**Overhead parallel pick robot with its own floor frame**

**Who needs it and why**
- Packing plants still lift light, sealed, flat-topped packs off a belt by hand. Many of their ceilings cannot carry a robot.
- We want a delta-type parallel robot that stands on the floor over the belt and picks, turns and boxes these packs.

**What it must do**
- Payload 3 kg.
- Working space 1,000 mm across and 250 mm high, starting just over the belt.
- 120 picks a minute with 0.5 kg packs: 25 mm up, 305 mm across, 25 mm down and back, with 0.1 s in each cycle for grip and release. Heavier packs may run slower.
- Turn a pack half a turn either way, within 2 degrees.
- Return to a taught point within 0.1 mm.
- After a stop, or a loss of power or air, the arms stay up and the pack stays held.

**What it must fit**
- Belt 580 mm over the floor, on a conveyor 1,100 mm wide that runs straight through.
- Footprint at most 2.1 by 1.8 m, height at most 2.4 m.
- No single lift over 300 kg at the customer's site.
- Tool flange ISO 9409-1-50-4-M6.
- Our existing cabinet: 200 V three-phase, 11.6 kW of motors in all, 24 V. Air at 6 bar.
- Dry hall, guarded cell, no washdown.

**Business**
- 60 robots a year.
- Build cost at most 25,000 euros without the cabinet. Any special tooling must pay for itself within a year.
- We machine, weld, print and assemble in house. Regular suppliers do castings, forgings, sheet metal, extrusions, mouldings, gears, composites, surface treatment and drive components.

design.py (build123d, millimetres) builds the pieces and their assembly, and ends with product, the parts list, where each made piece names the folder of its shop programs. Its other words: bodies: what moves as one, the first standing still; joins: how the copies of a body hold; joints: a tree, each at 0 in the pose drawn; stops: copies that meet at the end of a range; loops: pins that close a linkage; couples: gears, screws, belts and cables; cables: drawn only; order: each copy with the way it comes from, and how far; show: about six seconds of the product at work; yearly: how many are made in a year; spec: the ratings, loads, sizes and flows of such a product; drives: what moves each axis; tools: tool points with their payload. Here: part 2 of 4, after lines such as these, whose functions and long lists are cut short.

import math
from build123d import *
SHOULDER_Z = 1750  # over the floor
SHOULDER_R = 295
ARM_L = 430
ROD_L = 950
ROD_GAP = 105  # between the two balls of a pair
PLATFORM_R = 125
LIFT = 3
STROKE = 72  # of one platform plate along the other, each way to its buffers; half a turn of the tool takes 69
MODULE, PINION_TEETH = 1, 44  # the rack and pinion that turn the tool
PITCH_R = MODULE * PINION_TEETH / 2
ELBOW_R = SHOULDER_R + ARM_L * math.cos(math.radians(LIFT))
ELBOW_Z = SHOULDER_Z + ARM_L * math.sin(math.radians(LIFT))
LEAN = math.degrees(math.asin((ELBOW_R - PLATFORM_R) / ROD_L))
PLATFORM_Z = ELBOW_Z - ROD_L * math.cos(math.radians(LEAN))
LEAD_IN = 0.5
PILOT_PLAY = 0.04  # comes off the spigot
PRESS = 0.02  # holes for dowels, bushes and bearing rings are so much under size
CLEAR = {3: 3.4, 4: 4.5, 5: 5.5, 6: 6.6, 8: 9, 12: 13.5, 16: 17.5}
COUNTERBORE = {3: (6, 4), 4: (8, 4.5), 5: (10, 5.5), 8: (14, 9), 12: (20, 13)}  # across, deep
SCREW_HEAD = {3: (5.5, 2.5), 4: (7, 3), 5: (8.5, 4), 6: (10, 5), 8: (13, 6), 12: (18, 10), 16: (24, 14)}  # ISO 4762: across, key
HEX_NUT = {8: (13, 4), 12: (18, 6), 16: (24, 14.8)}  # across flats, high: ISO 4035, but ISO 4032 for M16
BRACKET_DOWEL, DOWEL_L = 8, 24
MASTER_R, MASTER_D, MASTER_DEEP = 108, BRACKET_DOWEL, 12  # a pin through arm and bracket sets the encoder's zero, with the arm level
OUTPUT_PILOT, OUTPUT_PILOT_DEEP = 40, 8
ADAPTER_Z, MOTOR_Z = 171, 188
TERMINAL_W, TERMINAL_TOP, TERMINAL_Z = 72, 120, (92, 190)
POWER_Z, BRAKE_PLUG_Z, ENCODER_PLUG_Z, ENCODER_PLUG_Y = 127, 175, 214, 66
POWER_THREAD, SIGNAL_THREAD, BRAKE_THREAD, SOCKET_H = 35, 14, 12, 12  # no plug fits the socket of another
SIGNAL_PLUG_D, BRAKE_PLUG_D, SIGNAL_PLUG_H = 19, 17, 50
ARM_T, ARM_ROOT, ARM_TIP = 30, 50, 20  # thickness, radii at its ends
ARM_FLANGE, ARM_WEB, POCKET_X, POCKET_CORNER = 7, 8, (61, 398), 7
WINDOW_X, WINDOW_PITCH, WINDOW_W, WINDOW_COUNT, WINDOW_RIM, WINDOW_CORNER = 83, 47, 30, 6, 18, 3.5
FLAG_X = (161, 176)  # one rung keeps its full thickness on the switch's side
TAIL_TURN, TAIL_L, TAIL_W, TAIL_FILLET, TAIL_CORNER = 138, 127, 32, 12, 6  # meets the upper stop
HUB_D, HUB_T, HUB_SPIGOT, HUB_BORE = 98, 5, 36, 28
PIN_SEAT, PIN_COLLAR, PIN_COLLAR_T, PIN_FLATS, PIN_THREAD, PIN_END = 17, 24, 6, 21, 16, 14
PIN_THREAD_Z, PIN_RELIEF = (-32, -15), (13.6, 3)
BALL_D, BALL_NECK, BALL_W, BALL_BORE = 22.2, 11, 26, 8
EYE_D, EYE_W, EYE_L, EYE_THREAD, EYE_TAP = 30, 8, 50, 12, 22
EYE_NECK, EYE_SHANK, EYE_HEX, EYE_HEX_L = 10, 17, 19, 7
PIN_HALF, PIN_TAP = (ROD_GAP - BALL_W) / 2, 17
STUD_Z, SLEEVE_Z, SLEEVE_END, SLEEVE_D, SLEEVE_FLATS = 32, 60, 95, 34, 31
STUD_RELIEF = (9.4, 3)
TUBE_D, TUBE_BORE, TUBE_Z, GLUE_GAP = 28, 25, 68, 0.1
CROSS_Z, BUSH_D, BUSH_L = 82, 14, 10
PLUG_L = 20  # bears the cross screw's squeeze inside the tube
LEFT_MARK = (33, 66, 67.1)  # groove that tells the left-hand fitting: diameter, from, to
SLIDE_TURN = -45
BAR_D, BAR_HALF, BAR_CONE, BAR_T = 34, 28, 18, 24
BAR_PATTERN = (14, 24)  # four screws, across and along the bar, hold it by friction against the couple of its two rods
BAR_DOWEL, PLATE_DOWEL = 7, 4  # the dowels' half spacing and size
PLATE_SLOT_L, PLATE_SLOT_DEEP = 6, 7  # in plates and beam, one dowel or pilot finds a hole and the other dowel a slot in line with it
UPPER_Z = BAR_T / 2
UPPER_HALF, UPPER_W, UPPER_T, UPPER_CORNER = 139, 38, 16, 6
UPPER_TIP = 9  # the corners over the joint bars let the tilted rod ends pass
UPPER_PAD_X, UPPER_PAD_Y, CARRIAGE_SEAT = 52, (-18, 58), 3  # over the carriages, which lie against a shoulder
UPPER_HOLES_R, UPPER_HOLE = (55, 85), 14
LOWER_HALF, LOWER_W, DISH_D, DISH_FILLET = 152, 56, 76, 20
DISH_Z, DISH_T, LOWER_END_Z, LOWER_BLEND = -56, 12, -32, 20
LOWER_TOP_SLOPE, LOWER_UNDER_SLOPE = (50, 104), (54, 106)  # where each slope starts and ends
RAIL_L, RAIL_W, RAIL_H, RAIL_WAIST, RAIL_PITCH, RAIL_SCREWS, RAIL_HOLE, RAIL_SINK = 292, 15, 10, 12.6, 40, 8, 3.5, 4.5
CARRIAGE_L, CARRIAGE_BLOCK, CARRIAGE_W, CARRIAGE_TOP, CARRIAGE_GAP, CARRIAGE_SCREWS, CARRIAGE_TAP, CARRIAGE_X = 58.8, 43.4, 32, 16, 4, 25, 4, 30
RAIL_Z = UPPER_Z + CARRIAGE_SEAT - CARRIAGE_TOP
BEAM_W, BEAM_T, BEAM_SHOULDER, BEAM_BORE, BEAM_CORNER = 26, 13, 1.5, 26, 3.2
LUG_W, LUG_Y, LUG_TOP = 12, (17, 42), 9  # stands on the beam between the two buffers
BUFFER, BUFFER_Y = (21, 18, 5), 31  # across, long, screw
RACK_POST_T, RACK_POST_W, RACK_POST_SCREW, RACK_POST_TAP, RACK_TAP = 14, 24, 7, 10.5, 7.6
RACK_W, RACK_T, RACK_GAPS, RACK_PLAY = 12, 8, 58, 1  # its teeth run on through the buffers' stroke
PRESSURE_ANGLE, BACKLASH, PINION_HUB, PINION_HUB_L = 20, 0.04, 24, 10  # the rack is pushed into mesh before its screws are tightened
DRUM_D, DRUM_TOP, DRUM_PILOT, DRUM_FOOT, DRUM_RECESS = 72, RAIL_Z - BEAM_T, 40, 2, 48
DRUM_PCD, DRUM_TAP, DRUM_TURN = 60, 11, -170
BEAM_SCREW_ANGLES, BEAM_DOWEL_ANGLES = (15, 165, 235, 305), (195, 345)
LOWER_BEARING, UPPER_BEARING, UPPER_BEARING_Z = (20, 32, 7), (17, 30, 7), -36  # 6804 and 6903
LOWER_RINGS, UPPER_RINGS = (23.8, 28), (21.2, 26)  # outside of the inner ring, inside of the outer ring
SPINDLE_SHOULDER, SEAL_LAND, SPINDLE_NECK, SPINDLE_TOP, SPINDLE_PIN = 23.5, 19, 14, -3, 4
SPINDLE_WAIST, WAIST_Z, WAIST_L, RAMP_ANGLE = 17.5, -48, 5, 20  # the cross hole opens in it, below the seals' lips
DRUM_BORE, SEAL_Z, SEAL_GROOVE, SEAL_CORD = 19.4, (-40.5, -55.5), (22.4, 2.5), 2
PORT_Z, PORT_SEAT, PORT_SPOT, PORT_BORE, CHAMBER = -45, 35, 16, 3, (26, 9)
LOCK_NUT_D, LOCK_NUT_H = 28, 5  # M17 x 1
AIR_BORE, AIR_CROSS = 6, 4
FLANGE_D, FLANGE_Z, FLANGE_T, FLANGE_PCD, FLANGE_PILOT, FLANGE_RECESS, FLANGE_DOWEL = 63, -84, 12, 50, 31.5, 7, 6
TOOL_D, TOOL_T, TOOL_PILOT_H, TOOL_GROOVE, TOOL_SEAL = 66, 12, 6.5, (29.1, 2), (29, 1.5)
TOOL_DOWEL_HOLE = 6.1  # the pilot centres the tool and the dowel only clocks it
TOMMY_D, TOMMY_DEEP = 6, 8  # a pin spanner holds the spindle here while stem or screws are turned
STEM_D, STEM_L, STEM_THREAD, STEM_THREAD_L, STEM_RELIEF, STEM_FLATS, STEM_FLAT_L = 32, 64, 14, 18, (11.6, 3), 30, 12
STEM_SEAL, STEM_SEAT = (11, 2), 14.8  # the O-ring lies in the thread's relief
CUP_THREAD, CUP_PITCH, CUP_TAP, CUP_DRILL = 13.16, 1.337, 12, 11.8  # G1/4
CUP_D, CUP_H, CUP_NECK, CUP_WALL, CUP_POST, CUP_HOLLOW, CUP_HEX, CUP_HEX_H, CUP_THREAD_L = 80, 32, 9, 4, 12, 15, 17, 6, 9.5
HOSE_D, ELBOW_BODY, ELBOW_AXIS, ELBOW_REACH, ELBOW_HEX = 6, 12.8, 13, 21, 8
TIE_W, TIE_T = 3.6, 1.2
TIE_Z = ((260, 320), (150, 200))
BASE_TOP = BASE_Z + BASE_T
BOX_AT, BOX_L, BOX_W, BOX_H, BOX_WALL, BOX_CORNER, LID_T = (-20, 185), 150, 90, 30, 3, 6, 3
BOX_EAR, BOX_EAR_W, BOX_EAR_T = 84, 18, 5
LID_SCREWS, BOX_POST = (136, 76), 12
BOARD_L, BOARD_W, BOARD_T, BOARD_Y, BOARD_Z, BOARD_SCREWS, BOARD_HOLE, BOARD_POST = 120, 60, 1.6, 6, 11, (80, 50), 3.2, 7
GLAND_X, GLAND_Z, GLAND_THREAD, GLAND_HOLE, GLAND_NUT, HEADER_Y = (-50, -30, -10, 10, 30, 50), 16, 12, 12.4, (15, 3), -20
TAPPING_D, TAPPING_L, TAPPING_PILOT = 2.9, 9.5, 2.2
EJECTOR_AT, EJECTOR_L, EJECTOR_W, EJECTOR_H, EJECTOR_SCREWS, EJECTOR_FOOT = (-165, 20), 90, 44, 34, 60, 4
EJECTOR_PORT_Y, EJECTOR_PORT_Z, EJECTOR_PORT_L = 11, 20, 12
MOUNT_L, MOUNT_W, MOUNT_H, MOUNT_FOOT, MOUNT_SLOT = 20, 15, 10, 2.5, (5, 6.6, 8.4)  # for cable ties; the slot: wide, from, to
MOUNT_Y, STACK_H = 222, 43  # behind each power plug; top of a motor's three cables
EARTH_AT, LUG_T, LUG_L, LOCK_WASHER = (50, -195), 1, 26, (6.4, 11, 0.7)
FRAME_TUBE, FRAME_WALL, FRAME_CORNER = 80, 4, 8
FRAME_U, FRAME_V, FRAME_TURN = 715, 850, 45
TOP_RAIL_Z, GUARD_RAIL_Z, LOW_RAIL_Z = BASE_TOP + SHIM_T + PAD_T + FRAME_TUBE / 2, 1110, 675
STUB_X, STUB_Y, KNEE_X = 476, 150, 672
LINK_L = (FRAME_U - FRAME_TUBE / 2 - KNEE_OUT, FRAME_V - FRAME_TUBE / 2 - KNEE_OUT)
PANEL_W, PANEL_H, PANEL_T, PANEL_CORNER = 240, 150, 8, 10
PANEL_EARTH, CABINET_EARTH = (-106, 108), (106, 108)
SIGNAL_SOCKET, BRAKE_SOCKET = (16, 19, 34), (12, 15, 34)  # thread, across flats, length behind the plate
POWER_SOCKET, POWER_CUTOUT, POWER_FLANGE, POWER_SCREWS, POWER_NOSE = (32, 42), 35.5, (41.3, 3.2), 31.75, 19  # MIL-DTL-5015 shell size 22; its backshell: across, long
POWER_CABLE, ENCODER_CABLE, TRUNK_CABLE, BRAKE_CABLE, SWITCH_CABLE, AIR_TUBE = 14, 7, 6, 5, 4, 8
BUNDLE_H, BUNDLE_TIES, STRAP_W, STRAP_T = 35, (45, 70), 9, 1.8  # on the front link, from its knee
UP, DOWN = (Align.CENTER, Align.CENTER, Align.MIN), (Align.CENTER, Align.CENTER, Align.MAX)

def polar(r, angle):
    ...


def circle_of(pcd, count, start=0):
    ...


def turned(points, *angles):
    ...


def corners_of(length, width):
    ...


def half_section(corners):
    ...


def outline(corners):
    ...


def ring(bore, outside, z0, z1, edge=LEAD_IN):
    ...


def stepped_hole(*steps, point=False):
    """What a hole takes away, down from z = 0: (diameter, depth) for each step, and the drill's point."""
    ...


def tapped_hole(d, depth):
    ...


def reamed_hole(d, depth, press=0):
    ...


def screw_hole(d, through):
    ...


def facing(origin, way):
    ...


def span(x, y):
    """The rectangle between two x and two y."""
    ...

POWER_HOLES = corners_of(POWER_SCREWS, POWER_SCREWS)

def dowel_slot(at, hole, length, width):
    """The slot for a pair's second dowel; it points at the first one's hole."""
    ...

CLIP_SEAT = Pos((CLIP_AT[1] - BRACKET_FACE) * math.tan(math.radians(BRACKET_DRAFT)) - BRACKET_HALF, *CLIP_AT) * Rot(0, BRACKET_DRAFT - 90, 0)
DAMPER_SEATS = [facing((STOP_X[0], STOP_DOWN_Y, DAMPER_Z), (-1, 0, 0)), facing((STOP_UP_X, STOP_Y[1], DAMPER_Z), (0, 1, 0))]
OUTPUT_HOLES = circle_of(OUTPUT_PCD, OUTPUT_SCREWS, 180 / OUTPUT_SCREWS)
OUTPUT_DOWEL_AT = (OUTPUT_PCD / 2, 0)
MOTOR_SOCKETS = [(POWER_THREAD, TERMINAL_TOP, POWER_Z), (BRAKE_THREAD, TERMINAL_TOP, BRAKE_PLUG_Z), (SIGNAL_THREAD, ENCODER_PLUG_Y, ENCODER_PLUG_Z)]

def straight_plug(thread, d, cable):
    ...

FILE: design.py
def make_brake_plug():
    return straight_plug(BRAKE_THREAD, BRAKE_PLUG_D, BRAKE_CABLE)


# ==== upper arm

ARM_TAPER = math.degrees(math.asin((ARM_ROOT - ARM_TIP) / ARM_L))


def arm_half(x):
    """Half of the arm's depth at x."""
    return (ARM_ROOT - x * math.sin(math.radians(ARM_TAPER))) / math.cos(math.radians(ARM_TAPER))


def arm_outline():
    root, tip = polar(ARM_ROOT, 90 - ARM_TAPER), polar(ARM_TIP, 90 - ARM_TAPER)
    with BuildSketch() as shape:
        with BuildLine():
            Line(root, (ARM_L + tip[0], tip[1]))
            ThreePointArc((ARM_L + tip[0], tip[1]), (ARM_L + ARM_TIP, 0), (ARM_L + tip[0], -tip[1]))
            Line((ARM_L + tip[0], -tip[1]), (root[0], -root[1]))
            ThreePointArc((root[0], -root[1]), (-ARM_ROOT, 0), root)
        make_face()
        Rectangle(TAIL_L, TAIL_W, TAIL_TURN, align=(Align.MIN, Align.CENTER))
        for radius in (TAIL_CORNER, TAIL_FILLET):  # its tip, then its foot
            fillet(shape.vertices().sort_by_distance((*polar(TAIL_L if radius == TAIL_CORNER else ARM_ROOT, TAIL_TURN), 0))[:2], radius)
    return shape.sketch


def arm_opening(x0, x1, rim, corner):
    """A tapered opening that follows the arm's edges."""
    with BuildSketch() as shape:
        add(outline([(x0, rim - arm_half(x0)), (x1, rim - arm_half(x1)), (x1, arm_half(x1) - rim), (x0, arm_half(x0) - rim)]))
        fillet(shape.vertices(), corner)
    return shape.sketch


def arm_pockets(side):
    """The flag parts the pocket on the switch's side, which is -z."""
    return [arm_opening(*ends, ARM_FLANGE, POCKET_CORNER) for ends in ([POCKET_X] if side > 0 else [(POCKET_X[0], FLAG_X[0]), (FLAG_X[1], POCKET_X[1])])]


def arm_windows():
    return [arm_opening(WINDOW_X + k * WINDOW_PITCH, WINDOW_X + k * WINDOW_PITCH + WINDOW_W, WINDOW_RIM, WINDOW_CORNER) for k in range(WINDOW_COUNT)]


def make_upper_arm():
    with BuildPart() as arm:
        extrude(arm_outline(), ARM_T / 2, both=True)
        for side in (-1, 1):
            for pocket in arm_pockets(side):
                extrude(Pos(0, 0, side * ARM_WEB / 2) * pocket, ARM_T, dir=(0, 0, side), mode=Mode.SUBTRACT)
        for window in arm_windows():
            extrude(window, ARM_T, both=True, mode=Mode.SUBTRACT)
        Hole(OUTPUT_PILOT / 2)
        with Locations((ARM_L, 0)):
            Hole(PIN_SEAT / 2)
        chamfer(arm.edges().filter_by(GeomType.CIRCLE).filter_by(lambda e: round(2 * e.radius, 2) in (OUTPUT_PILOT, PIN_SEAT) and e.is_closed), LEAD_IN)
        with Locations(OUTPUT_HOLES):
            Hole(CLEAR[8] / 2)
        with Locations(OUTPUT_DOWEL_AT):
            Hole((BRACKET_DOWEL - PRESS) / 2)
        with Locations(polar(MASTER_R, TAIL_TURN)):
            Hole(MASTER_D / 2)
    return arm.part


HUB_OUTSIDE = [(OUTPUT_PILOT - PILOT_PLAY, -HUB_SPIGOT, 1), (OUTPUT_PILOT - PILOT_PLAY, 0), (HUB_D, 0), (HUB_D, HUB_T, 1)]
HUB_INSIDE = [(HUB_BORE, HUB_T, 1), (HUB_BORE, -HUB_SPIGOT, LEAD_IN)]


def make_arm_hub():
    with BuildPart() as hub:
        revolve(half_section(HUB_OUTSIDE + HUB_INSIDE), Axis.Z)
        with Locations(OUTPUT_HOLES):
            Hole(CLEAR[8] / 2)
    return hub.part


PIN_OUTSIDE = [(0, -PIN_HALF), (PIN_END, -PIN_HALF, LEAD_IN), (PIN_END, PIN_THREAD_Z[0] - 1), (PIN_THREAD, PIN_THREAD_Z[0]), (PIN_THREAD, PIN_THREAD_Z[1]),
               (PIN_RELIEF[0], PIN_THREAD_Z[1]), (PIN_RELIEF[0], PIN_THREAD_Z[1] + PIN_RELIEF[1]), (PIN_SEAT - PILOT_PLAY, PIN_THREAD_Z[1] + PIN_RELIEF[1], LEAD_IN),
               (PIN_SEAT - PILOT_PLAY, ARM_T / 2), (PIN_COLLAR, ARM_T / 2), (PIN_COLLAR, ARM_T / 2 + PIN_COLLAR_T, LEAD_IN), (BAR_CONE, ARM_T / 2 + PIN_COLLAR_T),
               (PIN_END, PIN_HALF), (0, PIN_HALF)]


def make_elbow_pin():
    with BuildPart() as pin:
        revolve(half_section(PIN_OUTSIDE), Axis.Z)
        with Locations([facing((0, 0, s * PIN_HALF), (0, 0, s)) for s in (-1, 1)]):
            add(tapped_hole(BALL_BORE, PIN_TAP), mode=Mode.SUBTRACT)
        with Locations([(0, s * (PIN_FLATS + PIN_COLLAR) / 2) for s in (-1, 1)]):  # spanner flats
            Box(PIN_COLLAR, PIN_COLLAR, 2 * PIN_HALF, mode=Mode.SUBTRACT)
    return pin.part


# ==== rods

def make_rod_end_eye():
    with BuildPart() as eye:
        Cylinder(EYE_D / 2, EYE_W, rotation=(90, 0, 0))
        fillet(eye.edges().filter_by(GeomType.CIRCLE), EYE_W / 5)
        revolve(half_section([(0, BALL_D / 2), (EYE_W - 1, BALL_D / 2), (EYE_NECK, EYE_D / 2), (EYE_SHANK, EYE_L - EYE_TAP), (EYE_SHANK, EYE_L), (0, EYE_L)]), Axis.Z)
        with BuildSketch(Plane.XY.offset(EYE_L)):
            RegularPolygon(EYE_HEX / 2, 6, major_radius=False)
        extrude(amount=-EYE_HEX_L)
        with Locations((0, 0, EYE_L)):
            Cylinder(EYE_THREAD / 2, EYE_TAP, align=DOWN, mode=Mode.SUBTRACT)
        Sphere(BALL_D / 2 + 0.02, rotation=(90, 0, 0), mode=Mode.SUBTRACT)
    return eye.part


def make_rod_end_ball():
    with BuildPart() as ball:
        Sphere(BALL_D / 2, rotation=(90, 0, 0))
        Cylinder(BALL_NECK / 2, BALL_W, rotation=(90, 0, 0))
        Cylinder(BALL_BORE / 2 + 0.02, BALL_W, rotation=(90, 0, 0), mode=Mode.SUBTRACT)
    return ball.part


FITTING_OUTSIDE = [(0, STUD_Z), (EYE_THREAD, STUD_Z, 1.2), (EYE_THREAD, SLEEVE_Z - STUD_RELIEF[1]), (STUD_RELIEF[0], SLEEVE_Z - STUD_RELIEF[1]), (STUD_RELIEF[0], SLEEVE_Z),
                   (SLEEVE_D, SLEEVE_Z, 2), (SLEEVE_D, SLEEVE_END, LEAD_IN)]
FITTING_INSIDE = [(TUBE_D + 2 * GLUE_GAP, SLEEVE_END, LEAD_IN), (TUBE_D + 2 * GLUE_GAP, TUBE_Z), (0, TUBE_Z)]


def make_rod_fitting():
    with BuildPart() as fitting:
        revolve(half_section(FITTING_OUTSIDE + FITTING_INSIDE), Axis.Z)
        with Locations([(s * (SLEEVE_FLATS + SLEEVE_D) / 2, 0) for s in (-1, 1)]):  # flats for the bushes and the spanner
            Box(SLEEVE_D, SLEEVE_D, SLEEVE_END, align=UP, mode=Mode.SUBTRACT)
        with Locations(facing((0, 0, CROSS_Z), (1, 0, 0))):
            Hole(CLEAR[5] / 2)
    return fitting.part


def make_left_hand_fitting():
    root, z0, z1 = LEFT_MARK
    with BuildPart() as fitting:
        add(make_rod_fitting())
        revolve(half_section([(root, z0), (2 * SLEEVE_D, z0), (2 * SLEEVE_D, z1), (root, z1)]), Axis.Z, mode=Mode.SUBTRACT)
    return fitting.part


PLUG_OUTLINE = [(0, TUBE_Z), (TUBE_BORE - 2 * GLUE_GAP, TUBE_Z), (TUBE_BORE - 2 * GLUE_GAP, TUBE_Z + PLUG_L, 1), (0, TUBE_Z + PLUG_L)]


def make_tube_plug():
    with BuildPart() as plug:
        revolve(half_section(PLUG_OUTLINE), Axis.Z)
        with Locations(facing((0, 0, CROSS_Z), (1, 0, 0))):
            Hole(CLEAR[5] / 2)
    return plug.part


def make_rod_tube():
    with BuildPart() as tube:
        with BuildSketch(Plane.XY.offset(TUBE_Z)):
            Circle(TUBE_D / 2)
            Circle(TUBE_BORE / 2, mode=Mode.SUBTRACT)
        extrude(amount=ROD_L - 2 * TUBE_Z)
        with Locations([facing((0, 0, z), (1, 0, 0)) for z in (CROSS_Z, ROD_L - CROSS_Z)]):
            Hole(CLEAR[5] / 2)
    return tube.part


BUSH_OUTSIDE = [(BUSH_D, 0), (BUSH_D, BUSH_L, 1)]
BUSH_BORE = 9


def make_cross_bush():
    with BuildPart() as bush:
        revolve(half_section([(0, 0), *BUSH_OUTSIDE, (0, BUSH_L)]), Axis.Z)
        with Locations((0, 0, BUSH_L)):
            add(stepped_hole((BUSH_BORE, COUNTERBORE[5][1]), (CLEAR[5], BUSH_L)), mode=Mode.SUBTRACT)
    return bush.part


def make_cross_nut():
    with BuildPart() as nut:
        revolve(half_section([(0, 0), *BUSH_OUTSIDE, (0, BUSH_L)]), Axis.Z)
        Hole(5 / 2)  # tapped M5
    return nut.part


TIE_OFFSET = (TUBE_D + HOSE_D) / 2 + 0.4


def make_hose_tie():
    with BuildPart() as tie:
        for grow, mode in ((TIE_T, Mode.ADD), (0, Mode.SUBTRACT)):
            big, small = TUBE_D / 2 + grow, HOSE_D / 2 + 0.3 + grow
            angle = math.degrees(math.acos((big - small) / TIE_OFFSET))
            (bx, by), (sx, sy) = polar(big, angle), polar(small, angle)
            with BuildSketch():
                with BuildLine():
                    Line((bx, by), (TIE_OFFSET + sx, sy))
                    ThreePointArc((TIE_OFFSET + sx, sy), (TIE_OFFSET + small, 0), (TIE_OFFSET + sx, -sy))
                    Line((TIE_OFFSET + sx, -sy), (bx, -by))
                    ThreePointArc((bx, -by), (-big, 0), (bx, by))
                make_face()
            extrude(amount=TIE_W / 2, both=True, mode=mode)
        with Locations((0, TUBE_D / 2 + TIE_T / 2)):  # head
            Box(TIE_W + 2, TIE_W, TIE_W + 2, align=(Align.CENTER, Align.MIN, Align.CENTER))
    return tie.part


# ==== platform

BAR_OUTSIDE = [(0, -PIN_HALF), (PIN_END, -PIN_HALF), (BAR_CONE, -BAR_HALF), (BAR_D, -BAR_HALF, 2), (BAR_D, BAR_HALF, 2), (BAR_CONE, BAR_HALF), (PIN_END, PIN_HALF), (0, PIN_HALF)]
BAR_HOLES = [(x, 0, z) for x, z in corners_of(*BAR_PATTERN)]
BAR_SCREWS = [(PLATFORM_R + x, z) for x, _, z in BAR_HOLES]
BAR_DOWELS = [(PLATFORM_R + s * BAR_DOWEL, 0) for s in (-1, 1)]


def make_joint_bar():
    with BuildPart() as bar:
        revolve(half_section(BAR_OUTSIDE), Axis.Z)
        Box(2 * BAR_D, BAR_T, 2 * PIN_HALF, mode=Mode.INTERSECT)
        with Locations([facing((0, 0, s * PIN_HALF), (0, 0, s)) for s in (-1, 1)]):
            add(tapped_hole(BALL_BORE, PIN_TAP), mode=Mode.SUBTRACT)
        with Locations([facing(at, (0, 1, 0)) for at in BAR_HOLES]):  # tapped M5
            Hole(5 / 2)
        with Locations([facing((s * BAR_DOWEL, 0, 0), (0, 1, 0)) for s in (-1, 1)]):
            Hole((PLATE_DOWEL - PRESS) / 2)
    return bar.part


def bar_slots(dowels):
    """Each bar's inner dowel finds a slot."""
    return [dowel_slot(at, hole, PLATE_SLOT_L, PLATE_DOWEL) for at, hole in zip(dowels[0::2], dowels[1::2])]


UPPER_ARMS = (-SLIDE_TURN, 90 - SLIDE_TURN)
UPPER_SCREWS, UPPER_DOWELS, UPPER_HOLES = (turned(points, *UPPER_ARMS) for points in (BAR_SCREWS, BAR_DOWELS, [(r, 0) for r in UPPER_HOLES_R]))
CARRIAGE_HOLES = corners_of(CARRIAGE_SCREWS, CARRIAGE_SCREWS)
UPPER_CARRIAGE_HOLES = [(s * CARRIAGE_X + x, y) for s in (-1, 1) for x, y in CARRIAGE_HOLES]
RACK_POST_X = LUG_W / 2 + STROKE + BUFFER[1] + RACK_POST_T / 2
RACK_HALF, RACK_TOP, RACK_TIP = RACK_POST_X + RACK_POST_T / 2, DRUM_TOP - RACK_PLAY, PITCH_R - MODULE
RACK_Z, RACK_POST_H = RACK_TOP - RACK_T, UPPER_Z - RACK_TOP
RACK_HOLES = [(s * RACK_POST_X, RACK_TIP + RACK_W / 2) for s in (-1, 1)]
RACK_POST_HOLES, RACK_POST_FOOT = [(0, s * RACK_POST_SCREW) for s in (-1, 1)], (0, RACK_HOLES[0][1] - BUFFER_Y)
UPPER_POST_HOLES = [(s * RACK_POST_X, BUFFER_Y + y) for s in (-1, 1) for _, y in RACK_POST_HOLES]


def upper_outline():
    with BuildSketch() as shape:
        add(span((-UPPER_PAD_X, UPPER_PAD_X), UPPER_PAD_Y))
        with Locations((0, BUFFER_Y)):  # out to the rack's posts
            Rectangle(2 * RACK_HALF, RACK_POST_W)
        for angle in UPPER_ARMS:
            Rectangle(UPPER_HALF, UPPER_W, angle, align=(Align.MIN, Align.CENTER))
        fillet(shape.vertices().sort_by(SortBy.DISTANCE)[:-4], UPPER_CORNER)
        fillet(shape.vertices().sort_by(SortBy.DISTANCE)[-4:], UPPER_TIP)
    return shape.sketch


def make_upper_plate():
    with BuildPart() as plate:
        extrude(upper_outline(), UPPER_T, dir=(0, 0, 1))
        extrude(span((-RACK_HALF, RACK_HALF), (UPPER_PAD_Y[0], CARRIAGE_W / 2)), CARRIAGE_SEAT, mode=Mode.SUBTRACT)
        for slot in bar_slots(UPPER_DOWELS):
            extrude(slot, PLATE_SLOT_DEEP, dir=(0, 0, 1), mode=Mode.SUBTRACT)
        for places, d in ((UPPER_DOWELS[1::2], PLATE_DOWEL), (UPPER_HOLES, UPPER_HOLE), (UPPER_POST_HOLES, CLEAR[5])):
            with Locations(places):
                Hole(d / 2)
        for places, d in ((UPPER_SCREWS, 5), (UPPER_CARRIAGE_HOLES, 3)):
            with Locations([(x, y, UPPER_T) for x, y in places]):
                add(screw_hole(d, UPPER_T), mode=Mode.SUBTRACT)
    return plate.part


def make_rack_post():
    """Its buffer's thread goes through, so that one post serves both ends."""
    with BuildPart() as post:
        Box(RACK_POST_T, RACK_POST_W, RACK_POST_H)
        with Locations([(x, y, RACK_POST_H / 2) for x, y in RACK_POST_HOLES]):
            add(tapped_hole(5, RACK_POST_TAP), mode=Mode.SUBTRACT)
        with Locations(facing((*RACK_POST_FOOT, -RACK_POST_H / 2), (0, 0, -1))):
            add(tapped_hole(4, RACK_TAP), mode=Mode.SUBTRACT)
        with Locations(facing((0, 0, 0), (1, 0, 0))):  # tapped M5
            Hole(BUFFER[2] / 2)
    return post.part


def make_rack():
    slope, pitch = math.tan(math.radians(PRESSURE_ANGLE)), math.pi * MODULE
    with BuildPart() as rack:
        with BuildSketch():
            add(span((-RACK_HALF, RACK_HALF), (RACK_TIP, RACK_TIP + RACK_W)))
            flank = [(pitch / 4 - depth * slope, PITCH_R + depth) for depth in (-2 * MODULE, 1.25 * MODULE)]
            with GridLocations(pitch, 1, RACK_GAPS, 1):
                add(outline(flank + [(-x, y) for x, y in flank[::-1]]), mode=Mode.SUBTRACT)
        extrude(amount=RACK_T)
        with Locations([facing((x, y, 0), (0, 0, -1)) for x, y in RACK_HOLES]):
            add(screw_hole(4, RACK_T), mode=Mode.SUBTRACT)
    return rack.part


PINION_L, PINION_PIN_Z = RACK_T + PINION_HUB_L, RACK_T + PINION_HUB_L / 2
PINION_OUTSIDE = [(2 * (PITCH_R + MODULE), 0), (2 * (PITCH_R + MODULE), RACK_T), (PINION_HUB, RACK_T), (PINION_HUB, PINION_L, LEAD_IN)]
PINION_INSIDE = [(SPINDLE_NECK, PINION_L, 0.3), (SPINDLE_NECK, 0, 0.3)]


def half_gap(r):
    """Half of the angle between two involute flanks of the pinion, at that radius."""
    pressure = math.radians(PRESSURE_ANGLE)
    here = math.acos(PITCH_R * math.cos(pressure) / r)
    return math.degrees((math.pi * MODULE / 2 + BACKLASH) / (2 * PITCH_R) + math.tan(here) - here - math.tan(pressure) + pressure)


def make_pinion():
    root, beyond = PITCH_R - 1.25 * MODULE, PITCH_R + 1.1 * MODULE
    with BuildSketch() as gap:
        with BuildLine():
            flanks = [[polar(r, s * half_gap(r)) for r in (root, PITCH_R, beyond)] for s in (-1, 1)]
            for flank in flanks:
                ThreePointArc(flank)
            for end in (0, 2):
                Line(flanks[0][end], flanks[1][end])
        make_face()
    with BuildPart() as pinion:
        revolve(half_section(PINION_OUTSIDE + PINION_INSIDE), Axis.Z)
        with BuildSketch():
            with PolarLocations(0, PINION_TEETH, 180 / PINION_TEETH):
                add(gap.sketch)
        extrude(amount=RACK_T, mode=Mode.SUBTRACT)
        with Locations(facing((0, 0, PINION_PIN_Z), (1, 0, 0))):
            Hole(SPINDLE_PIN / 2)
    return pinion.part


RAIL_HOLES = [((n - (RAIL_SCREWS - 1) / 2) * RAIL_PITCH, 0) for n in range(RAIL_SCREWS)]


def rail_section(play=0):
    side, waist = RAIL_W / 2 + play, RAIL_WAIST / 2 + play
    half = [(side, -play), (side, 0.45 * RAIL_H), (waist, 0.58 * RAIL_H), (waist, 0.68 * RAIL_H), (side, 0.8 * RAIL_H), (side, RAIL_H + play - LEAD_IN), (side - LEAD_IN, RAIL_H + play)]
    return Plane.YZ * outline(half + [(-y, z) for y, z in half[::-1]])


def make_guide_rail():
    with BuildPart() as rail:
        extrude(rail_section(), RAIL_L / 2, both=True)
        with Locations([(x, y, RAIL_H) for x, y in RAIL_HOLES]):
            CounterBoreHole(RAIL_HOLE / 2, COUNTERBORE[3][0] / 2, RAIL_SINK)
    return rail.part


def make_carriage():
    high = CARRIAGE_TOP - CARRIAGE_GAP
    with BuildPart() as carriage:
        with Locations((0, 0, CARRIAGE_GAP)):
            Box(CARRIAGE_BLOCK, CARRIAGE_W, high, align=UP)
            chamfer(carriage.edges().filter_by(Axis.X).group_by(Axis.Z)[-1], 0.3)
            Box(CARRIAGE_L, CARRIAGE_W - 2 * LEAD_IN, high - LEAD_IN, align=UP)  # end caps
        extrude(rail_section(0.02), CARRIAGE_L, both=True, mode=Mode.SUBTRACT)  # its preloaded balls are left out
        with Locations([(x, y, CARRIAGE_TOP) for x, y in CARRIAGE_HOLES]):
            Cylinder(3 / 2, CARRIAGE_TAP, align=DOWN, mode=Mode.SUBTRACT)
    return carriage.part


BEAM_SCREWS, BEAM_DOWELS = ([polar(DRUM_PCD / 2, a) for a in angles] for angles in (BEAM_SCREW_ANGLES, BEAM_DOWEL_ANGLES))


def beam_outline():
    with BuildSketch() as shape:
        Circle(DISH_D / 2)
        add(span((-DISH_D, DISH_D), (-DISH_D, CARRIAGE_W / 2)), mode=Mode.INTERSECT)
        Rectangle(RAIL_L, BEAM_W)
        add(span((-LUG_W / 2, LUG_W / 2), (0, LUG_Y[1])))
        fillet([v for v in shape.vertices() if v.Y < 0 or abs(v.X) < LUG_W or abs(v.X) > DISH_D], BEAM_CORNER)
        fillet([v for v in shape.vertices() if abs(v.Y - BEAM_W / 2) < 0.01 and abs(v.X) < DISH_D], BEAM_CORNER)
    return shape.sketch


def beam_slot():
    return dowel_slot(BEAM_DOWELS[1], BEAM_DOWELS[0], PLATE_SLOT_L, PLATE_DOWEL)


def make_rail_beam():
    with BuildPart() as beam:
        extrude(Pos(0, 0, DRUM_TOP) * beam_outline(), LUG_TOP - DRUM_TOP, dir=(0, 0, 1))
        for y, z in ((LUG_Y[0], RAIL_Z + BEAM_SHOULDER), (RAIL_W / 2, RAIL_Z)):  # under the carriages, and the rail's seat
            extrude(Pos(0, 0, z) * span((-RAIL_L, RAIL_L), (-DISH_D, y)), LUG_TOP - RAIL_Z, mode=Mode.SUBTRACT)
        for places, d in (([(0, 0)], BEAM_BORE), (RAIL_HOLES, 3), (BEAM_DOWELS[:1], PLATE_DOWEL), (BEAM_SCREWS, CLEAR[5])):  # the rail's holes are tapped M3
            with Locations(places):
                Hole(d / 2)
        extrude(Pos(0, 0, DRUM_TOP) * beam_slot(), BEAM_T, dir=(0, 0, 1), mode=Mode.SUBTRACT)
        with Locations([(x, y, RAIL_Z - COUNTERBORE[5][1]) for x, y in BEAM_SCREWS]):
            Cylinder(COUNTERBORE[5][0] / 2, BEAM_T, align=UP, mode=Mode.SUBTRACT)
    return beam.part


LOWER_TURN, LOWER_ARMS = 180, (0, 90)
LOWER_SCREWS, LOWER_DOWELS = turned(BAR_SCREWS, *LOWER_ARMS), turned(BAR_DOWELS, *LOWER_ARMS)
DISH_SCREWS, DISH_DOWEL = circle_of(DRUM_PCD, 4, 45), (-DRUM_PCD / 2, 0)
LOWER_TOP_Z, LOWER_BOTTOM_Z = -BAR_T / 2, DISH_Z - DISH_T


def lower_outline():
    reach = LOWER_HALF - LOWER_W / 2
    with BuildSketch() as shape:
        for angle in LOWER_ARMS:
            with Locations(polar(reach / 2, angle)):
                SlotCenterToCenter(reach, LOWER_W, rotation=angle)
        Circle(DISH_D / 2)
        fillet([v for v in shape.vertices() if LOWER_W / 2 in (round(abs(v.X), 2), round(abs(v.Y), 2)) and math.hypot(v.X, v.Y) < DISH_D], DISH_FILLET)
    return shape.sketch


def lower_side():
    """Half of the lower plate's section through an arm: a boat with the drum in its middle."""
    (t0, t1), (u0, u1), end = LOWER_TOP_SLOPE, LOWER_UNDER_SLOPE, LOWER_HALF + LOWER_BLEND
    with BuildSketch() as shape:
        add(outline([(0, LOWER_BOTTOM_Z), (u0, LOWER_BOTTOM_Z), (u1, LOWER_END_Z), (end, LOWER_END_Z), (end, LOWER_TOP_Z), (t1, LOWER_TOP_Z), (t0, DISH_Z), (0, DISH_Z)]))
        fillet([v for v in shape.vertices() if 0 < round(v.X) < LOWER_HALF], LOWER_BLEND)
    return shape.sketch


def dish_slot():
    return dowel_slot(DISH_DOWEL, (0, 0), PLATE_SLOT_L, PLATE_DOWEL)


def make_lower_plate():
    with BuildPart() as plate:
        revolve(Rot(0, 0, 225) * Plane.XZ.location * lower_side(), Axis.Z)
        extrude(lower_outline(), 2 * DISH_D, both=True, mode=Mode.INTERSECT)
        Hole(DRUM_PILOT / 2)
        chamfer(plate.edges().filter_by(GeomType.CIRCLE).filter_by(lambda e: e.is_closed).sort_by(Axis.Z)[-1], LEAD_IN)
        with Locations([facing((x, y, LOWER_BOTTOM_Z), (0, 0, -1)) for x, y in DISH_SCREWS]):
            add(screw_hole(5, DISH_T), mode=Mode.SUBTRACT)
        with Locations([facing((x, y, LOWER_END_Z), (0, 0, -1)) for x, y in LOWER_SCREWS]):
            add(screw_hole(5, LOWER_TOP_Z - LOWER_END_Z), mode=Mode.SUBTRACT)
        with Locations(LOWER_DOWELS[1::2]):
            Hole(PLATE_DOWEL / 2)
        for z, slots in ((LOWER_TOP_Z, bar_slots(LOWER_DOWELS)), (DISH_Z, [dish_slot()])):
            for slot in slots:
                extrude(Pos(0, 0, z) * slot, PLATE_SLOT_DEEP, dir=(0, 0, -1), mode=Mode.SUBTRACT)
    return plate.part


DRUM_BOTTOM, DRUM_FLOOR, DRUM_STEP = LOWER_BOTTOM_Z, UPPER_BEARING_Z + UPPER_BEARING[2], RACK_Z - RACK_PLAY
DRUM_OUTSIDE = [(DRUM_PILOT - PILOT_PLAY, DRUM_BOTTOM, LEAD_IN), (DRUM_PILOT - PILOT_PLAY, DISH_Z), (DRUM_D, DISH_Z, DRUM_FOOT), (DRUM_D, DRUM_TOP, 1)]
DRUM_SEATS = (UPPER_BEARING_Z, DRUM_BOTTOM + LOWER_BEARING[2])
DRUM_INSIDE = [(DRUM_RECESS, DRUM_TOP, LEAD_IN), (DRUM_RECESS, DRUM_FLOOR), (UPPER_BEARING[1] - PRESS, DRUM_FLOOR, LEAD_IN), (UPPER_BEARING[1] - PRESS, DRUM_SEATS[0]),
               (UPPER_RINGS[1], DRUM_SEATS[0]), (UPPER_RINGS[1], DRUM_SEATS[0] - 1), (DRUM_BORE, DRUM_SEATS[0] - 1, LEAD_IN), (DRUM_BORE, DRUM_SEATS[1] + 1, LEAD_IN),
               (LOWER_RINGS[1], DRUM_SEATS[1] + 1), (LOWER_RINGS[1], DRUM_SEATS[1]), (LOWER_BEARING[1] - PRESS, DRUM_SEATS[1]), (LOWER_BEARING[1] - PRESS, DRUM_BOTTOM, LEAD_IN)]
DRUM_GROOVES = [(SEAL_Z[0], *SEAL_GROOVE), (WAIST_Z, *CHAMBER), (SEAL_Z[1], *SEAL_GROOVE)]  # middle, diameter, width
DRUM_SCREWS, DRUM_DOWEL = (turned(points, LOWER_TURN - DRUM_TURN) for points in (DISH_SCREWS, [DISH_DOWEL]))
DRUM_BEAM_SCREWS, DRUM_BEAM_DOWELS = (turned(points, SLIDE_TURN - DRUM_TURN) for points in (BEAM_SCREWS, BEAM_DOWELS))
PORT_ANGLES, PORT_TAP, PLATE_DOWEL_L = (0, 90), 6, 12


def make_spindle_housing():
    with BuildPart() as drum:
        revolve(half_section(DRUM_OUTSIDE + DRUM_INSIDE), Axis.Z)
        for z, d, width in DRUM_GROOVES:  # two seals, and the air chamber between them
            with Locations((0, 0, z)):
                Cylinder(d / 2, width, mode=Mode.SUBTRACT)
        extrude(Rot(0, 0, SLIDE_TURN - DRUM_TURN) * Pos(0, 0, DRUM_STEP) * span((-DRUM_D, DRUM_D), (CARRIAGE_W / 2, DRUM_D)), DRUM_D, mode=Mode.SUBTRACT)  # the rack passes here
        with Locations([facing((*polar(PORT_SEAT, a), PORT_Z), (*polar(1, a), 0)) for a in PORT_ANGLES]):  # vacuum and blow-off ports, M5
            Cylinder(PORT_SPOT / 2, DRUM_D, align=UP, mode=Mode.SUBTRACT)
            add(tapped_hole(5, PORT_TAP), mode=Mode.SUBTRACT)
            Cylinder(PORT_BORE / 2, PORT_SEAT - DRUM_BORE / 2, align=DOWN, mode=Mode.SUBTRACT)
        for z, side, screws, dowels in ((DISH_Z, -1, DRUM_SCREWS, DRUM_DOWEL), (DRUM_TOP, 1, DRUM_BEAM_SCREWS, DRUM_BEAM_DOWELS)):
            for places, hole in ((screws, tapped_hole(5, DRUM_TAP)), (dowels, reamed_hole(PLATE_DOWEL, PLATE_DOWEL_L / 2, PRESS))):
                with Locations([facing((x, y, z), (0, 0, side)) for x, y in places]):
                    add(hole, mode=Mode.SUBTRACT)
    return drum.part


def ramp(d):
    """Length of the slope from the seal land down to that diameter."""
    return round((SEAL_LAND - d) / 2 / math.tan(math.radians(RAMP_ANGLE)), 1)


LAND_Z = (DRUM_SEATS[1] + 2 * LEAD_IN, UPPER_BEARING_Z - LEAD_IN)
WAIST = [(SEAL_LAND, WAIST_Z - WAIST_L / 2 - ramp(SPINDLE_WAIST)), (SPINDLE_WAIST, WAIST_Z - WAIST_L / 2), (SPINDLE_WAIST, WAIST_Z + WAIST_L / 2), (SEAL_LAND, WAIST_Z + WAIST_L / 2 + ramp(SPINDLE_WAIST))]

SPINDLE_OUTSIDE = [(FLANGE_D, FLANGE_Z, LEAD_IN), (FLANGE_D, FLANGE_Z + FLANGE_T, 2), (SPINDLE_SHOULDER, FLANGE_Z + FLANGE_T), (SPINDLE_SHOULDER, DRUM_BOTTOM),
                   (LOWER_BEARING[0], DRUM_BOTTOM), (LOWER_BEARING[0], DRUM_SEATS[1]), (SEAL_LAND, LAND_Z[0]), *WAIST, (SEAL_LAND, LAND_Z[1] - ramp(UPPER_BEARING[0])),
                   (UPPER_BEARING[0], LAND_Z[1]), (UPPER_BEARING[0], RACK_Z, 0.7), (SPINDLE_NECK - PILOT_PLAY / 2, RACK_Z), (SPINDLE_NECK - PILOT_PLAY / 2, SPINDLE_TOP, LEAD_IN)]
SPINDLE_INSIDE = [(0, SPINDLE_TOP), (0, FLANGE_Z + FLANGE_RECESS), (FLANGE_PILOT, FLANGE_Z + FLANGE_RECESS), (FLANGE_PILOT, FLANGE_Z, 1)]
FLANGE_HOLES, FLANGE_DOWEL_AT = circle_of(FLANGE_PCD, 4, 45), (FLANGE_PCD / 2, 0)
AIR_DEEP, SPINDLE_PIN_Z = WAIST_Z + AIR_CROSS - FLANGE_Z, RACK_Z + PINION_PIN_Z


def make_spindle():
    with BuildPart() as spindle:
        revolve(half_section(SPINDLE_OUTSIDE + SPINDLE_INSIDE), Axis.Z)
        with Locations(facing((0, 0, FLANGE_Z), (0, 0, -1))):  # air passage
            add(stepped_hole((AIR_BORE, AIR_DEEP), point=True), mode=Mode.SUBTRACT)
        for z, d in ((WAIST_Z, AIR_CROSS), (SPINDLE_PIN_Z, SPINDLE_PIN)):
            with Locations(facing((0, 0, z), (1, 0, 0))):
                Hole(d / 2)
        with Locations(FLANGE_HOLES):  # tapped M6
            Hole(6 / 2)
        with Locations(FLANGE_DOWEL_AT):
            Hole((FLANGE_DOWEL - PRESS) / 2)
    return spindle.part


def make_lock_nut():
    bore, face = UPPER_BEARING[0], UPPER_RINGS[0]
    with BuildPart() as nut:
        revolve(half_section([(bore, 0), (face, 0), (face, LEAD_IN), (LOCK_NUT_D, LEAD_IN, LEAD_IN), (LOCK_NUT_D, LOCK_NUT_H, LEAD_IN), (bore, LOCK_NUT_H)]), Axis.Z)
        with PolarLocations(LOCK_NUT_D / 2, 4):  # for the socket spanner
            Box(4, 4, 3 * LOCK_NUT_H, mode=Mode.SUBTRACT)
    return nut.part


def make_inner_ring(bearing, rings):
    return ring(bearing[0], rings[0], 0, bearing[2], 0.3)


def make_outer_ring(bearing, rings):
    with BuildPart() as outer:
        add(ring(rings[1], bearing[1], 0, bearing[2], 0.3))
        add(ring(rings[0] + 0.1, rings[1] + 1, 0.3, bearing[2] - 0.3, 0.1))  # balls and shields
    return outer.part


TOOL_GROOVE_Z = TOOL_PILOT_H / 2
TOOL_OUTSIDE = [(TOOL_D, -TOOL_T, 1), (TOOL_D, 0, 1), (FLANGE_PILOT - PILOT_PLAY, 0), (FLANGE_PILOT - PILOT_PLAY, TOOL_PILOT_H, LEAD_IN)]
STEM_SEAT_Z = STEM_RELIEF[1] - TOOL_T
TOOL_INSIDE = [(STEM_THREAD, TOOL_PILOT_H), (STEM_THREAD, STEM_SEAT_Z), (STEM_SEAT, STEM_SEAT_Z), (STEM_SEAT, -TOOL_T, LEAD_IN)]  # tapped M14 x 1.5


def make_tool_plate():
    with BuildPart() as plate:
        revolve(half_section(TOOL_OUTSIDE + TOOL_INSIDE), Axis.Z)
        with BuildSketch(Plane.XY.offset(TOOL_GROOVE_Z)):  # for the O-ring
            Circle(FLANGE_PILOT)
            Circle(TOOL_GROOVE[0] / 2, mode=Mode.SUBTRACT)
        extrude(amount=TOOL_GROOVE[1] / 2, both=True, mode=Mode.SUBTRACT)
        with Locations(FLANGE_HOLES):
            Hole(CLEAR[6] / 2)
        with Locations(FLANGE_DOWEL_AT):
            Hole(TOOL_DOWEL_HOLE / 2)
        with Locations(facing((0, TOOL_D / 2, -TOOL_T / 2), (0, 1, 0))):
            add(stepped_hole((TOMMY_D, TOMMY_DEEP), point=True), mode=Mode.SUBTRACT)
    return plate.part


STEM_OUTSIDE = [(0, -STEM_L), (STEM_D, -STEM_L, 1), (STEM_D, 0, LEAD_IN), (STEM_RELIEF[0], 0), (STEM_RELIEF[0], STEM_RELIEF[1]), (STEM_THREAD, STEM_RELIEF[1]),
                (STEM_THREAD, STEM_THREAD_L, 1.2), (0, STEM_THREAD_L)]
CUP_DRILL_DEEP = CUP_TAP + 5


def make_cup_stem():
    with BuildPart() as stem:
        revolve(half_section(STEM_OUTSIDE), Axis.Z)
        Hole(AIR_BORE / 2)
        with Locations(facing((0, 0, -STEM_L), (0, 0, -1))):  # port for the cup, G1/4
            add(stepped_hole((CUP_THREAD, CUP_TAP), (CUP_DRILL, CUP_DRILL_DEEP), point=True), mode=Mode.SUBTRACT)
        with Locations([(0, s * (STEM_FLATS + STEM_D) / 2, -STEM_L) for s in (-1, 1)]):  # spanner flats
            Box(STEM_D, STEM_D, STEM_FLAT_L, align=UP, mode=Mode.SUBTRACT)
    return stem.part


def make_cup_fitting():
    with BuildPart() as fitting:
        with BuildSketch():
            RegularPolygon(CUP_HEX / 2, 6, major_radius=False)
        extrude(amount=-CUP_HEX_H)
        Cylinder(CUP_THREAD / 2, CUP_THREAD_L, align=UP)
        Cylinder(CUP_POST / 2, CUP_HEX_H + CUP_NECK, align=DOWN)
        Hole(AIR_BORE / 2)
    return fitting.part


def make_suction_cup():
    top, low = -CUP_HEX_H, -CUP_HEX_H - CUP_H
    neck, roof = CUP_POST + 2 * CUP_WALL, low + CUP_HOLLOW
    with BuildPart() as cup:
        revolve(half_section([(CUP_POST, top), (neck, top), (neck, top - CUP_NECK * 0.8), (CUP_D * 0.55, roof + CUP_WALL * 0.7), (CUP_D, low + CUP_WALL / 4), (CUP_D, low), (CUP_D / 2, roof), (CUP_POST, roof)]), Axis.Z)
    return cup.part


def make_hose_elbow():
    with BuildPart() as elbow:
        with BuildSketch():
            RegularPolygon(ELBOW_HEX / 2, 6, major_radius=False)
        extrude(amount=ELBOW_HEX / 2)
        Cylinder(5 / 2, 4, align=DOWN)
        with Locations((0, 0, ELBOW_HEX / 2)):
            Cylinder(ELBOW_BODY / 2 - 1, ELBOW_AXIS - ELBOW_HEX / 2, align=UP)
        with Locations(facing((ELBOW_REACH, 0, ELBOW_AXIS), (1, 0, 0))):
            Cylinder(ELBOW_BODY / 2, ELBOW_REACH + ELBOW_BODY / 2, align=DOWN)
            add(stepped_hole((HOSE_D + 0.2, ELBOW_REACH - 4), (2.5, ELBOW_REACH + 1.5)), mode=Mode.SUBTRACT)
        with Locations((0, 0, ELBOW_AXIS)):
            Cylinder(2.5 / 2, 2 * ELBOW_AXIS, align=DOWN, mode=Mode.SUBTRACT)
    return elbow.part


# ==== electrics and air

BOARD_HOLES = corners_of(*BOARD_SCREWS)


def make_junction_box():
    with BuildPart() as box:
        with BuildSketch():
            SlotCenterToCenter(2 * BOX_EAR, BOX_EAR_W)
            with Locations((-BOX_EAR, 0), (BOX_EAR, 0)):
                Circle(CLEAR[4] / 2, mode=Mode.SUBTRACT)
        extrude(amount=BOX_EAR_T)
        with BuildSketch():
            RectangleRounded(BOX_L, BOX_W, BOX_CORNER)
        extrude(amount=BOX_H)
        with BuildSketch(Plane.XY.offset(BOX_WALL)):
            Rectangle(BOX_L - 2 * BOX_WALL, BOX_W - 2 * BOX_WALL)
            with Locations(corners_of(*LID_SCREWS)):
                RectangleRounded(BOX_POST, BOX_POST, BOX_WALL, mode=Mode.SUBTRACT)
        extrude(amount=BOX_H, mode=Mode.SUBTRACT)
        with Locations([(x, y + BOARD_Y, BOARD_Z) for x, y in BOARD_HOLES]):
            Cylinder(BOARD_POST / 2, BOARD_Z - BOX_WALL, align=DOWN)
            Cylinder(TAPPING_PILOT / 2, BOARD_Z - 2, align=DOWN, mode=Mode.SUBTRACT)
        with Locations([(x, y, BOX_H) for x, y in corners_of(*LID_SCREWS)]):
            Cylinder(TAPPING_PILOT / 2, TAPPING_L, align=DOWN, mode=Mode.SUBTRACT)
        with Locations([facing((x, -BOX_W / 2, GLAND_Z), (0, -1, 0)) for x in GLAND_X]):
            Cylinder(GLAND_HOLE / 2, BOX_WALL, align=DOWN, mode=Mode.SUBTRACT)
    return box.part


def make_box_lid():
    """Clear, so that the board's lamps show."""
    with BuildPart() as lid:
        with BuildSketch():
            RectangleRounded(BOX_L, BOX_W, BOX_CORNER)
            with Locations(corners_of(*LID_SCREWS)):
                Circle(CLEAR[3] / 2, mode=Mode.SUBTRACT)
        extrude(amount=LID_T)
    return lid.part


def make_junction_board():
    with BuildPart() as board:
        with BuildSketch():
            Rectangle(BOARD_L, BOARD_W)
            with Locations(BOARD_HOLES):
                Circle(BOARD_HOLE / 2, mode=Mode.SUBTRACT)
        extrude(amount=BOARD_T)
    return board.part


def make_cable_gland():
    with BuildPart() as gland:
        with BuildSketch():
            RegularPolygon(15 / 2, 6, major_radius=False)
        extrude(amount=3.5)
        revolve(half_section([(0, -8), (GLAND_THREAD, -8), (GLAND_THREAD, 5.5), (16.7, 5.5), (16.7, 22, 2.4), (0, 22)]), Axis.Z)
        Hole((TRUNK_CABLE + 0.2) / 2)
    return gland.part


def make_gland_nut():
    with BuildPart() as nut:
        with BuildSketch():
            RegularPolygon(GLAND_NUT[0] / 2, 6, major_radius=False)
            Circle(GLAND_THREAD / 2, mode=Mode.SUBTRACT)
        extrude(amount=GLAND_NUT[1])
    return nut.part


def make_ejector():
    with BuildPart() as unit:
        Box(EJECTOR_L, EJECTOR_W, EJECTOR_H, align=UP)
        fillet(unit.edges().filter_by(Axis.Z), 3)
        with BuildSketch():
            SlotCenterToCenter(EJECTOR_SCREWS, BOX_POST, rotation=90)
            with Locations((0, -EJECTOR_SCREWS / 2), (0, EJECTOR_SCREWS / 2)):
                Circle(CLEAR[4] / 2, mode=Mode.SUBTRACT)
        extrude(amount=EJECTOR_FOOT)
        with Locations([(-EJECTOR_L / 6, s * EJECTOR_PORT_Y, EJECTOR_H) for s in (-1, 1)]):  # the coils of the two valves
            Box(EJECTOR_L / 2, EJECTOR_W / 3, EJECTOR_H / 2, align=UP)
        with Locations((EJECTOR_L / 3, EJECTOR_PORT_Y, EJECTOR_H)):  # silencer
            Cylinder(EJECTOR_W / 5, EJECTOR_H / 2, align=UP)
        with Locations((EJECTOR_L / 3, -EJECTOR_PORT_Y, EJECTOR_H)):  # vacuum switch
            Box(EJECTOR_L / 4, EJECTOR_W / 3, EJECTOR_H / 3, align=UP)
        for end, y, d in ((1, -1, HOSE_D), (1, 1, HOSE_D), (-1, -1, AIR_TUBE), (-1, 1, SWITCH_CABLE)):  # vacuum, blow-off, supply, cable
            with Locations(facing((end * (EJECTOR_L / 2 + EJECTOR_PORT_L), y * EJECTOR_PORT_Y, EJECTOR_PORT_Z), (end, 0, 0))):
                Cylinder(d / 2 + 3, EJECTOR_PORT_L, align=DOWN)
                Cylinder(d / 2 + 0.1, EJECTOR_PORT_L, align=DOWN, mode=Mode.SUBTRACT)
    return unit.part


def panel_socket(thread, flats, length, cable):
    """Screws into the socket plate from the robot's side; its cable enters at the top."""
    with BuildPart() as socket:
        with BuildSketch():
            RegularPolygon(flats / 2, 6, major_radius=False)
        extrude(amount=PANEL_T / 2)
        revolve(half_section([(0, -PANEL_T), (thread - 6, -PANEL_T), (thread - 6, -PANEL_T - SOCKET_H), (thread, -PANEL_T - SOCKET_H, 1), (thread, length, 2),
                              (cable + 0.4, length), (cable + 0.4, length - SOCKET_H), (0, length - SOCKET_H)]), Axis.Z)
    return socket.part


def make_power_socket():
    """Its flange lies on the cabinet's side of the socket plate, and its backshell passes through."""
    (shell, length), (square, thick) = POWER_SOCKET, POWER_FLANGE
    face, mouth = -PANEL_T - thick, -PANEL_T - thick - POWER_NOSE
    with BuildPart() as socket:
        with BuildSketch(Plane.XY.offset(face)):
            RectangleRounded(square, square, (square - POWER_SCREWS) / 2)
            with Locations(POWER_HOLES):
                Circle(CLEAR[3] / 2, mode=Mode.SUBTRACT)
        extrude(amount=thick)
        revolve(half_section([(0, face), (shell - 2, face), (shell - 2, mouth), (POWER_THREAD, mouth, 1), (POWER_THREAD, -LEAD_IN), (shell, -LEAD_IN), (shell, length, 2),
                              (POWER_CABLE + 0.4, length), (POWER_CABLE + 0.4, length - SOCKET_H), (0, length - SOCKET_H)]), Axis.Z)
    return socket.part


def make_brake_socket():
    return panel_socket(*BRAKE_SOCKET, BRAKE_CABLE)


def make_signal_socket():
    return panel_socket(*SIGNAL_SOCKET, ENCODER_CABLE)


def make_air_coupling():
    return panel_socket(*SIGNAL_SOCKET, AIR_TUBE)


def make_bundle_tie():
    with BuildPart() as tie:
        with BuildSketch(Plane.YZ):
            with Locations((0, BUNDLE_H / 2)):
                RectangleRounded(FRAME_TUBE + 2 * STRAP_T, FRAME_TUBE + BUNDLE_H + 2 * STRAP_T, FRAME_CORNER + STRAP_T)
                RectangleRounded(FRAME_TUBE, FRAME_TUBE + BUNDLE_H, FRAME_CORNER, mode=Mode.SUBTRACT)
        extrude(amount=STRAP_W / 2, both=True)
        with Locations((0, 0, FRAME_TUBE / 2 + BUNDLE_H + STRAP_T / 2)):  # head
            Box(1.5 * STRAP_W, 1.5 * STRAP_W, STRAP_W - STRAP_T / 2, align=UP)
    return tie.part


def make_tie_mount():
    wide, z0, z1 = MOUNT_SLOT
    with BuildPart() as mount:
        Box(MOUNT_L, MOUNT_W, MOUNT_H, align=UP)
        chamfer(mount.edges().filter_by(Axis.Y).group_by(Axis.Z)[-1], MOUNT_FOOT)
        with Locations((0, 0, z0)):
            Box(wide, MOUNT_W, z1 - z0, align=UP, mode=Mode.SUBTRACT)
        with Locations((0, 0, MOUNT_H)):
            add(stepped_hole((COUNTERBORE[4][0], MOUNT_H - MOUNT_FOOT), (CLEAR[4], MOUNT_H)), mode=Mode.SUBTRACT)
    return mount.part


def make_motor_cable_tie():
    """Through its mount's slot and over the three cables."""
    half = [(MOUNT_W / 2, MOUNT_SLOT[2]), (MOUNT_W / 2, MOUNT_H + POWER_CABLE), (ENCODER_CABLE / 2, STACK_H)]
    with BuildPart() as tie:
        with BuildSketch(Plane.YZ):
            inside = outline(half + [(-y, z) for y, z in half[::-1]])
            add(inside)
            offset(amount=TIE_T)
            add(inside, mode=Mode.SUBTRACT)
        extrude(amount=TIE_W / 2, both=True)
        with Locations((0, 0, STACK_H + TIE_T / 2)):  # head
            Box(TIE_W + 2, TIE_W + 2, TIE_W, align=UP)
    return tie.part


def make_earth_lug():
    with BuildPart() as lug:
        with BuildSketch():
            with Locations((-6, 0)):
                SlotOverall(LUG_L, 12, align=(Align.MIN, Align.CENTER))
            Circle(CLEAR[6] / 2, mode=Mode.SUBTRACT)
        extrude(amount=LUG_T)
        with Locations(facing((LUG_L, 0, 3.5), (1, 0, 0))):  # crimp barrel
            Cylinder(3.2, LUG_L / 2, align=DOWN)
            Cylinder(SWITCH_CABLE / 2 + 0.1, LUG_L / 4, align=DOWN, mode=Mode.SUBTRACT)
    return lug.part


# ==== standard parts

def make_socket_screw(d, length):
    head, key = SCREW_HEAD[d]
    with BuildPart() as screw:
        revolve(half_section([(0, -length), (d, -length, min(0.6, d / 8)), (d, 0), (head, 0), (head, d, d / 10), (0, d)]), Axis.Z)
        with BuildSketch(Plane.XY.offset(d)):
            RegularPolygon(key / 2, 6, major_radius=False)
        extrude(amount=-0.55 * d, mode=Mode.SUBTRACT)
    return screw.part


def make_tapping_screw(length):
    with BuildPart() as screw:
        revolve(half_section([(0, -length), (0.6, -length), (TAPPING_D, 2.3 - length), (TAPPING_D, 0), (5.5, 0), (5.5, 2.4, 1), (0, 2.4)]), Axis.Z)
    return screw.part


def make_nut(d):
    flats, high = HEX_NUT[d]
    with BuildPart() as nut:
        with BuildSketch():
            RegularPolygon(flats / 2, 6, major_radius=False)
        extrude(amount=high)
        revolve(half_section([(d, 0), (flats, 0), (1.2 * flats, flats / 15), (1.2 * flats, high - flats / 15), (flats, high), (d, high)]), Axis.Z, mode=Mode.INTERSECT)
    return nut.part


def make_washer(bore, outside, thick):
    return ring(bore, outside, 0, thick, 0.1)


def make_dowel(d, length):
    with BuildPart() as dowel:
        revolve(half_section([(0, 0), (d, 0, d / 10), (d, length, d / 10), (0, length)]), Axis.Z)
    return dowel.part


def make_spring_pin():
    with BuildPart() as pin:
        add(ring(0.6 * SPINDLE_PIN, SPINDLE_PIN, -PINION_HUB, 0, 0.2))
        Box(0.4, SPINDLE_PIN, PINION_HUB, align=(Align.CENTER, Align.MAX, Align.MAX), mode=Mode.SUBTRACT)
    return pin.part


def make_o_ring(bore, cord):
    with BuildPart() as seal:
        Torus((bore + cord) / 2, cord / 2)
    return seal.part


# ==== places

FLIP = Rot(180, 0, 0)
TANGENT = Plane((0, 0, 0), x_dir=(-1, 0, 0), z_dir=(0, 1, 0)).location
LEGS = [Rot(0, 0, 90 * k) for k in range(4)]  # right, rear, left, front
DRIVES = [leg * Pos(SHOULDER_R, 0, SHOULDER_Z) * TANGENT for leg in LEGS]
MOTORS = [drive * Pos(0, 0, MOTOR_Z) for drive in DRIVES]
CARRIERS = [drive * Rot(0, 0, 180 - LIFT) for drive in DRIVES]
ARMS = [carrier * FLIP for carrier in CARRIERS]
RODS = [leg * Pos(PLATFORM_R, s * ROD_GAP / 2, PLATFORM_Z) * Rot(0, LEAN, 0) for leg in LEGS for s in (-1, 1)]
ENDS = [end for rod in RODS for end in (rod, rod * Pos(0, 0, ROD_L) * FLIP)]  # lower, upper
END_SCREWS = [leg * Pos(r, s * (ROD_GAP + BALL_W) / 2, z) * Rot(-90 * s, 0, 0) for leg in LEGS for s in (-1, 1) for r, z in ((PLATFORM_R, PLATFORM_Z), (ELBOW_R, ELBOW_Z))]
PLATFORM = Pos(0, 0, PLATFORM_Z)
SLIDE, LOWER, DRUM = (PLATFORM * Rot(0, 0, turn) for turn in (SLIDE_TURN, LOWER_TURN, DRUM_TURN))
PORTS = [DRUM * Rot(0, 0, a) * Pos(PORT_SEAT, 0, PORT_Z) * Plane((0, 0, 0), x_dir=(0, 0, 1), z_dir=(1, 0, 0)).location for a in PORT_ANGLES]
FRAME = Rot(0, 0, FRAME_TURN)
POSTS = [FRAME * Pos(u, v) for u, v in corners_of(2 * FRAME_U, 2 * FRAME_V)]
KNEES = [leg * Pos(KNEE_X, STUB_Y, TOP_RAIL_Z) for leg in LEGS]
PANEL = KNEES[3] * FRAME * Pos(LINK_L[1] + FRAME_TUBE / 2 - PANEL_T / 2, 0, FRAME_TUBE / 2) * Plane.YZ.location
BOX, EJECTOR = Pos(*BOX_AT, BASE_TOP), Pos(*EJECTOR_AT, BASE_TOP)
GLANDS = [BOX * Pos(x, -BOX_W / 2, GLAND_Z) * Rot(90, 0, 0) for x in GLAND_X]
LUGS = [Pos(*EARTH_AT, BASE_TOP) * Rot(0, 0, -90), PANEL * Pos(*PANEL_EARTH) * Rot(0, 180, 0) * Rot(0, 0, -90)]
POWER_PLUGS = [motor * Pos(0, TERMINAL_TOP, POWER_Z) * Plane((0, 0, 0), x_dir=(0, 0, -1), z_dir=(0, 1, 0)).location for motor in MOTORS]
BRAKE_PLUGS, SIGNAL_PLUGS = ([motor * facing((0, y, z), (0, 1, 0)) for motor in MOTORS] for _, y, z in MOTOR_SOCKETS[1:])
MOUNTS = [leg * Pos(SHOULDER_R, MOUNT_Y, BASE_TOP) * Rot(0, 0, 90) for leg in LEGS]
DAMPERS = [drive * seat for drive in DRIVES for seat in DAMPER_SEATS]
CLIPS = [drive * CLIP_SEAT for drive in DRIVES]
RACK_POSTS = [SLIDE * Pos(s * RACK_POST_X, BUFFER_Y, RACK_TOP + RACK_POST_H / 2) for s in (-1, 1)]
BUFFERS = [post * facing((s * RACK_POST_T / 2, 0, 0), (s, 0, 0)) for post, s in zip(RACK_POSTS, (1, -1))]
TIES = [RODS[rod] * Pos(0, 0, z) * Rot(0, 0, 180) for rod, places in zip((7, 5), TIE_Z) for z in places]
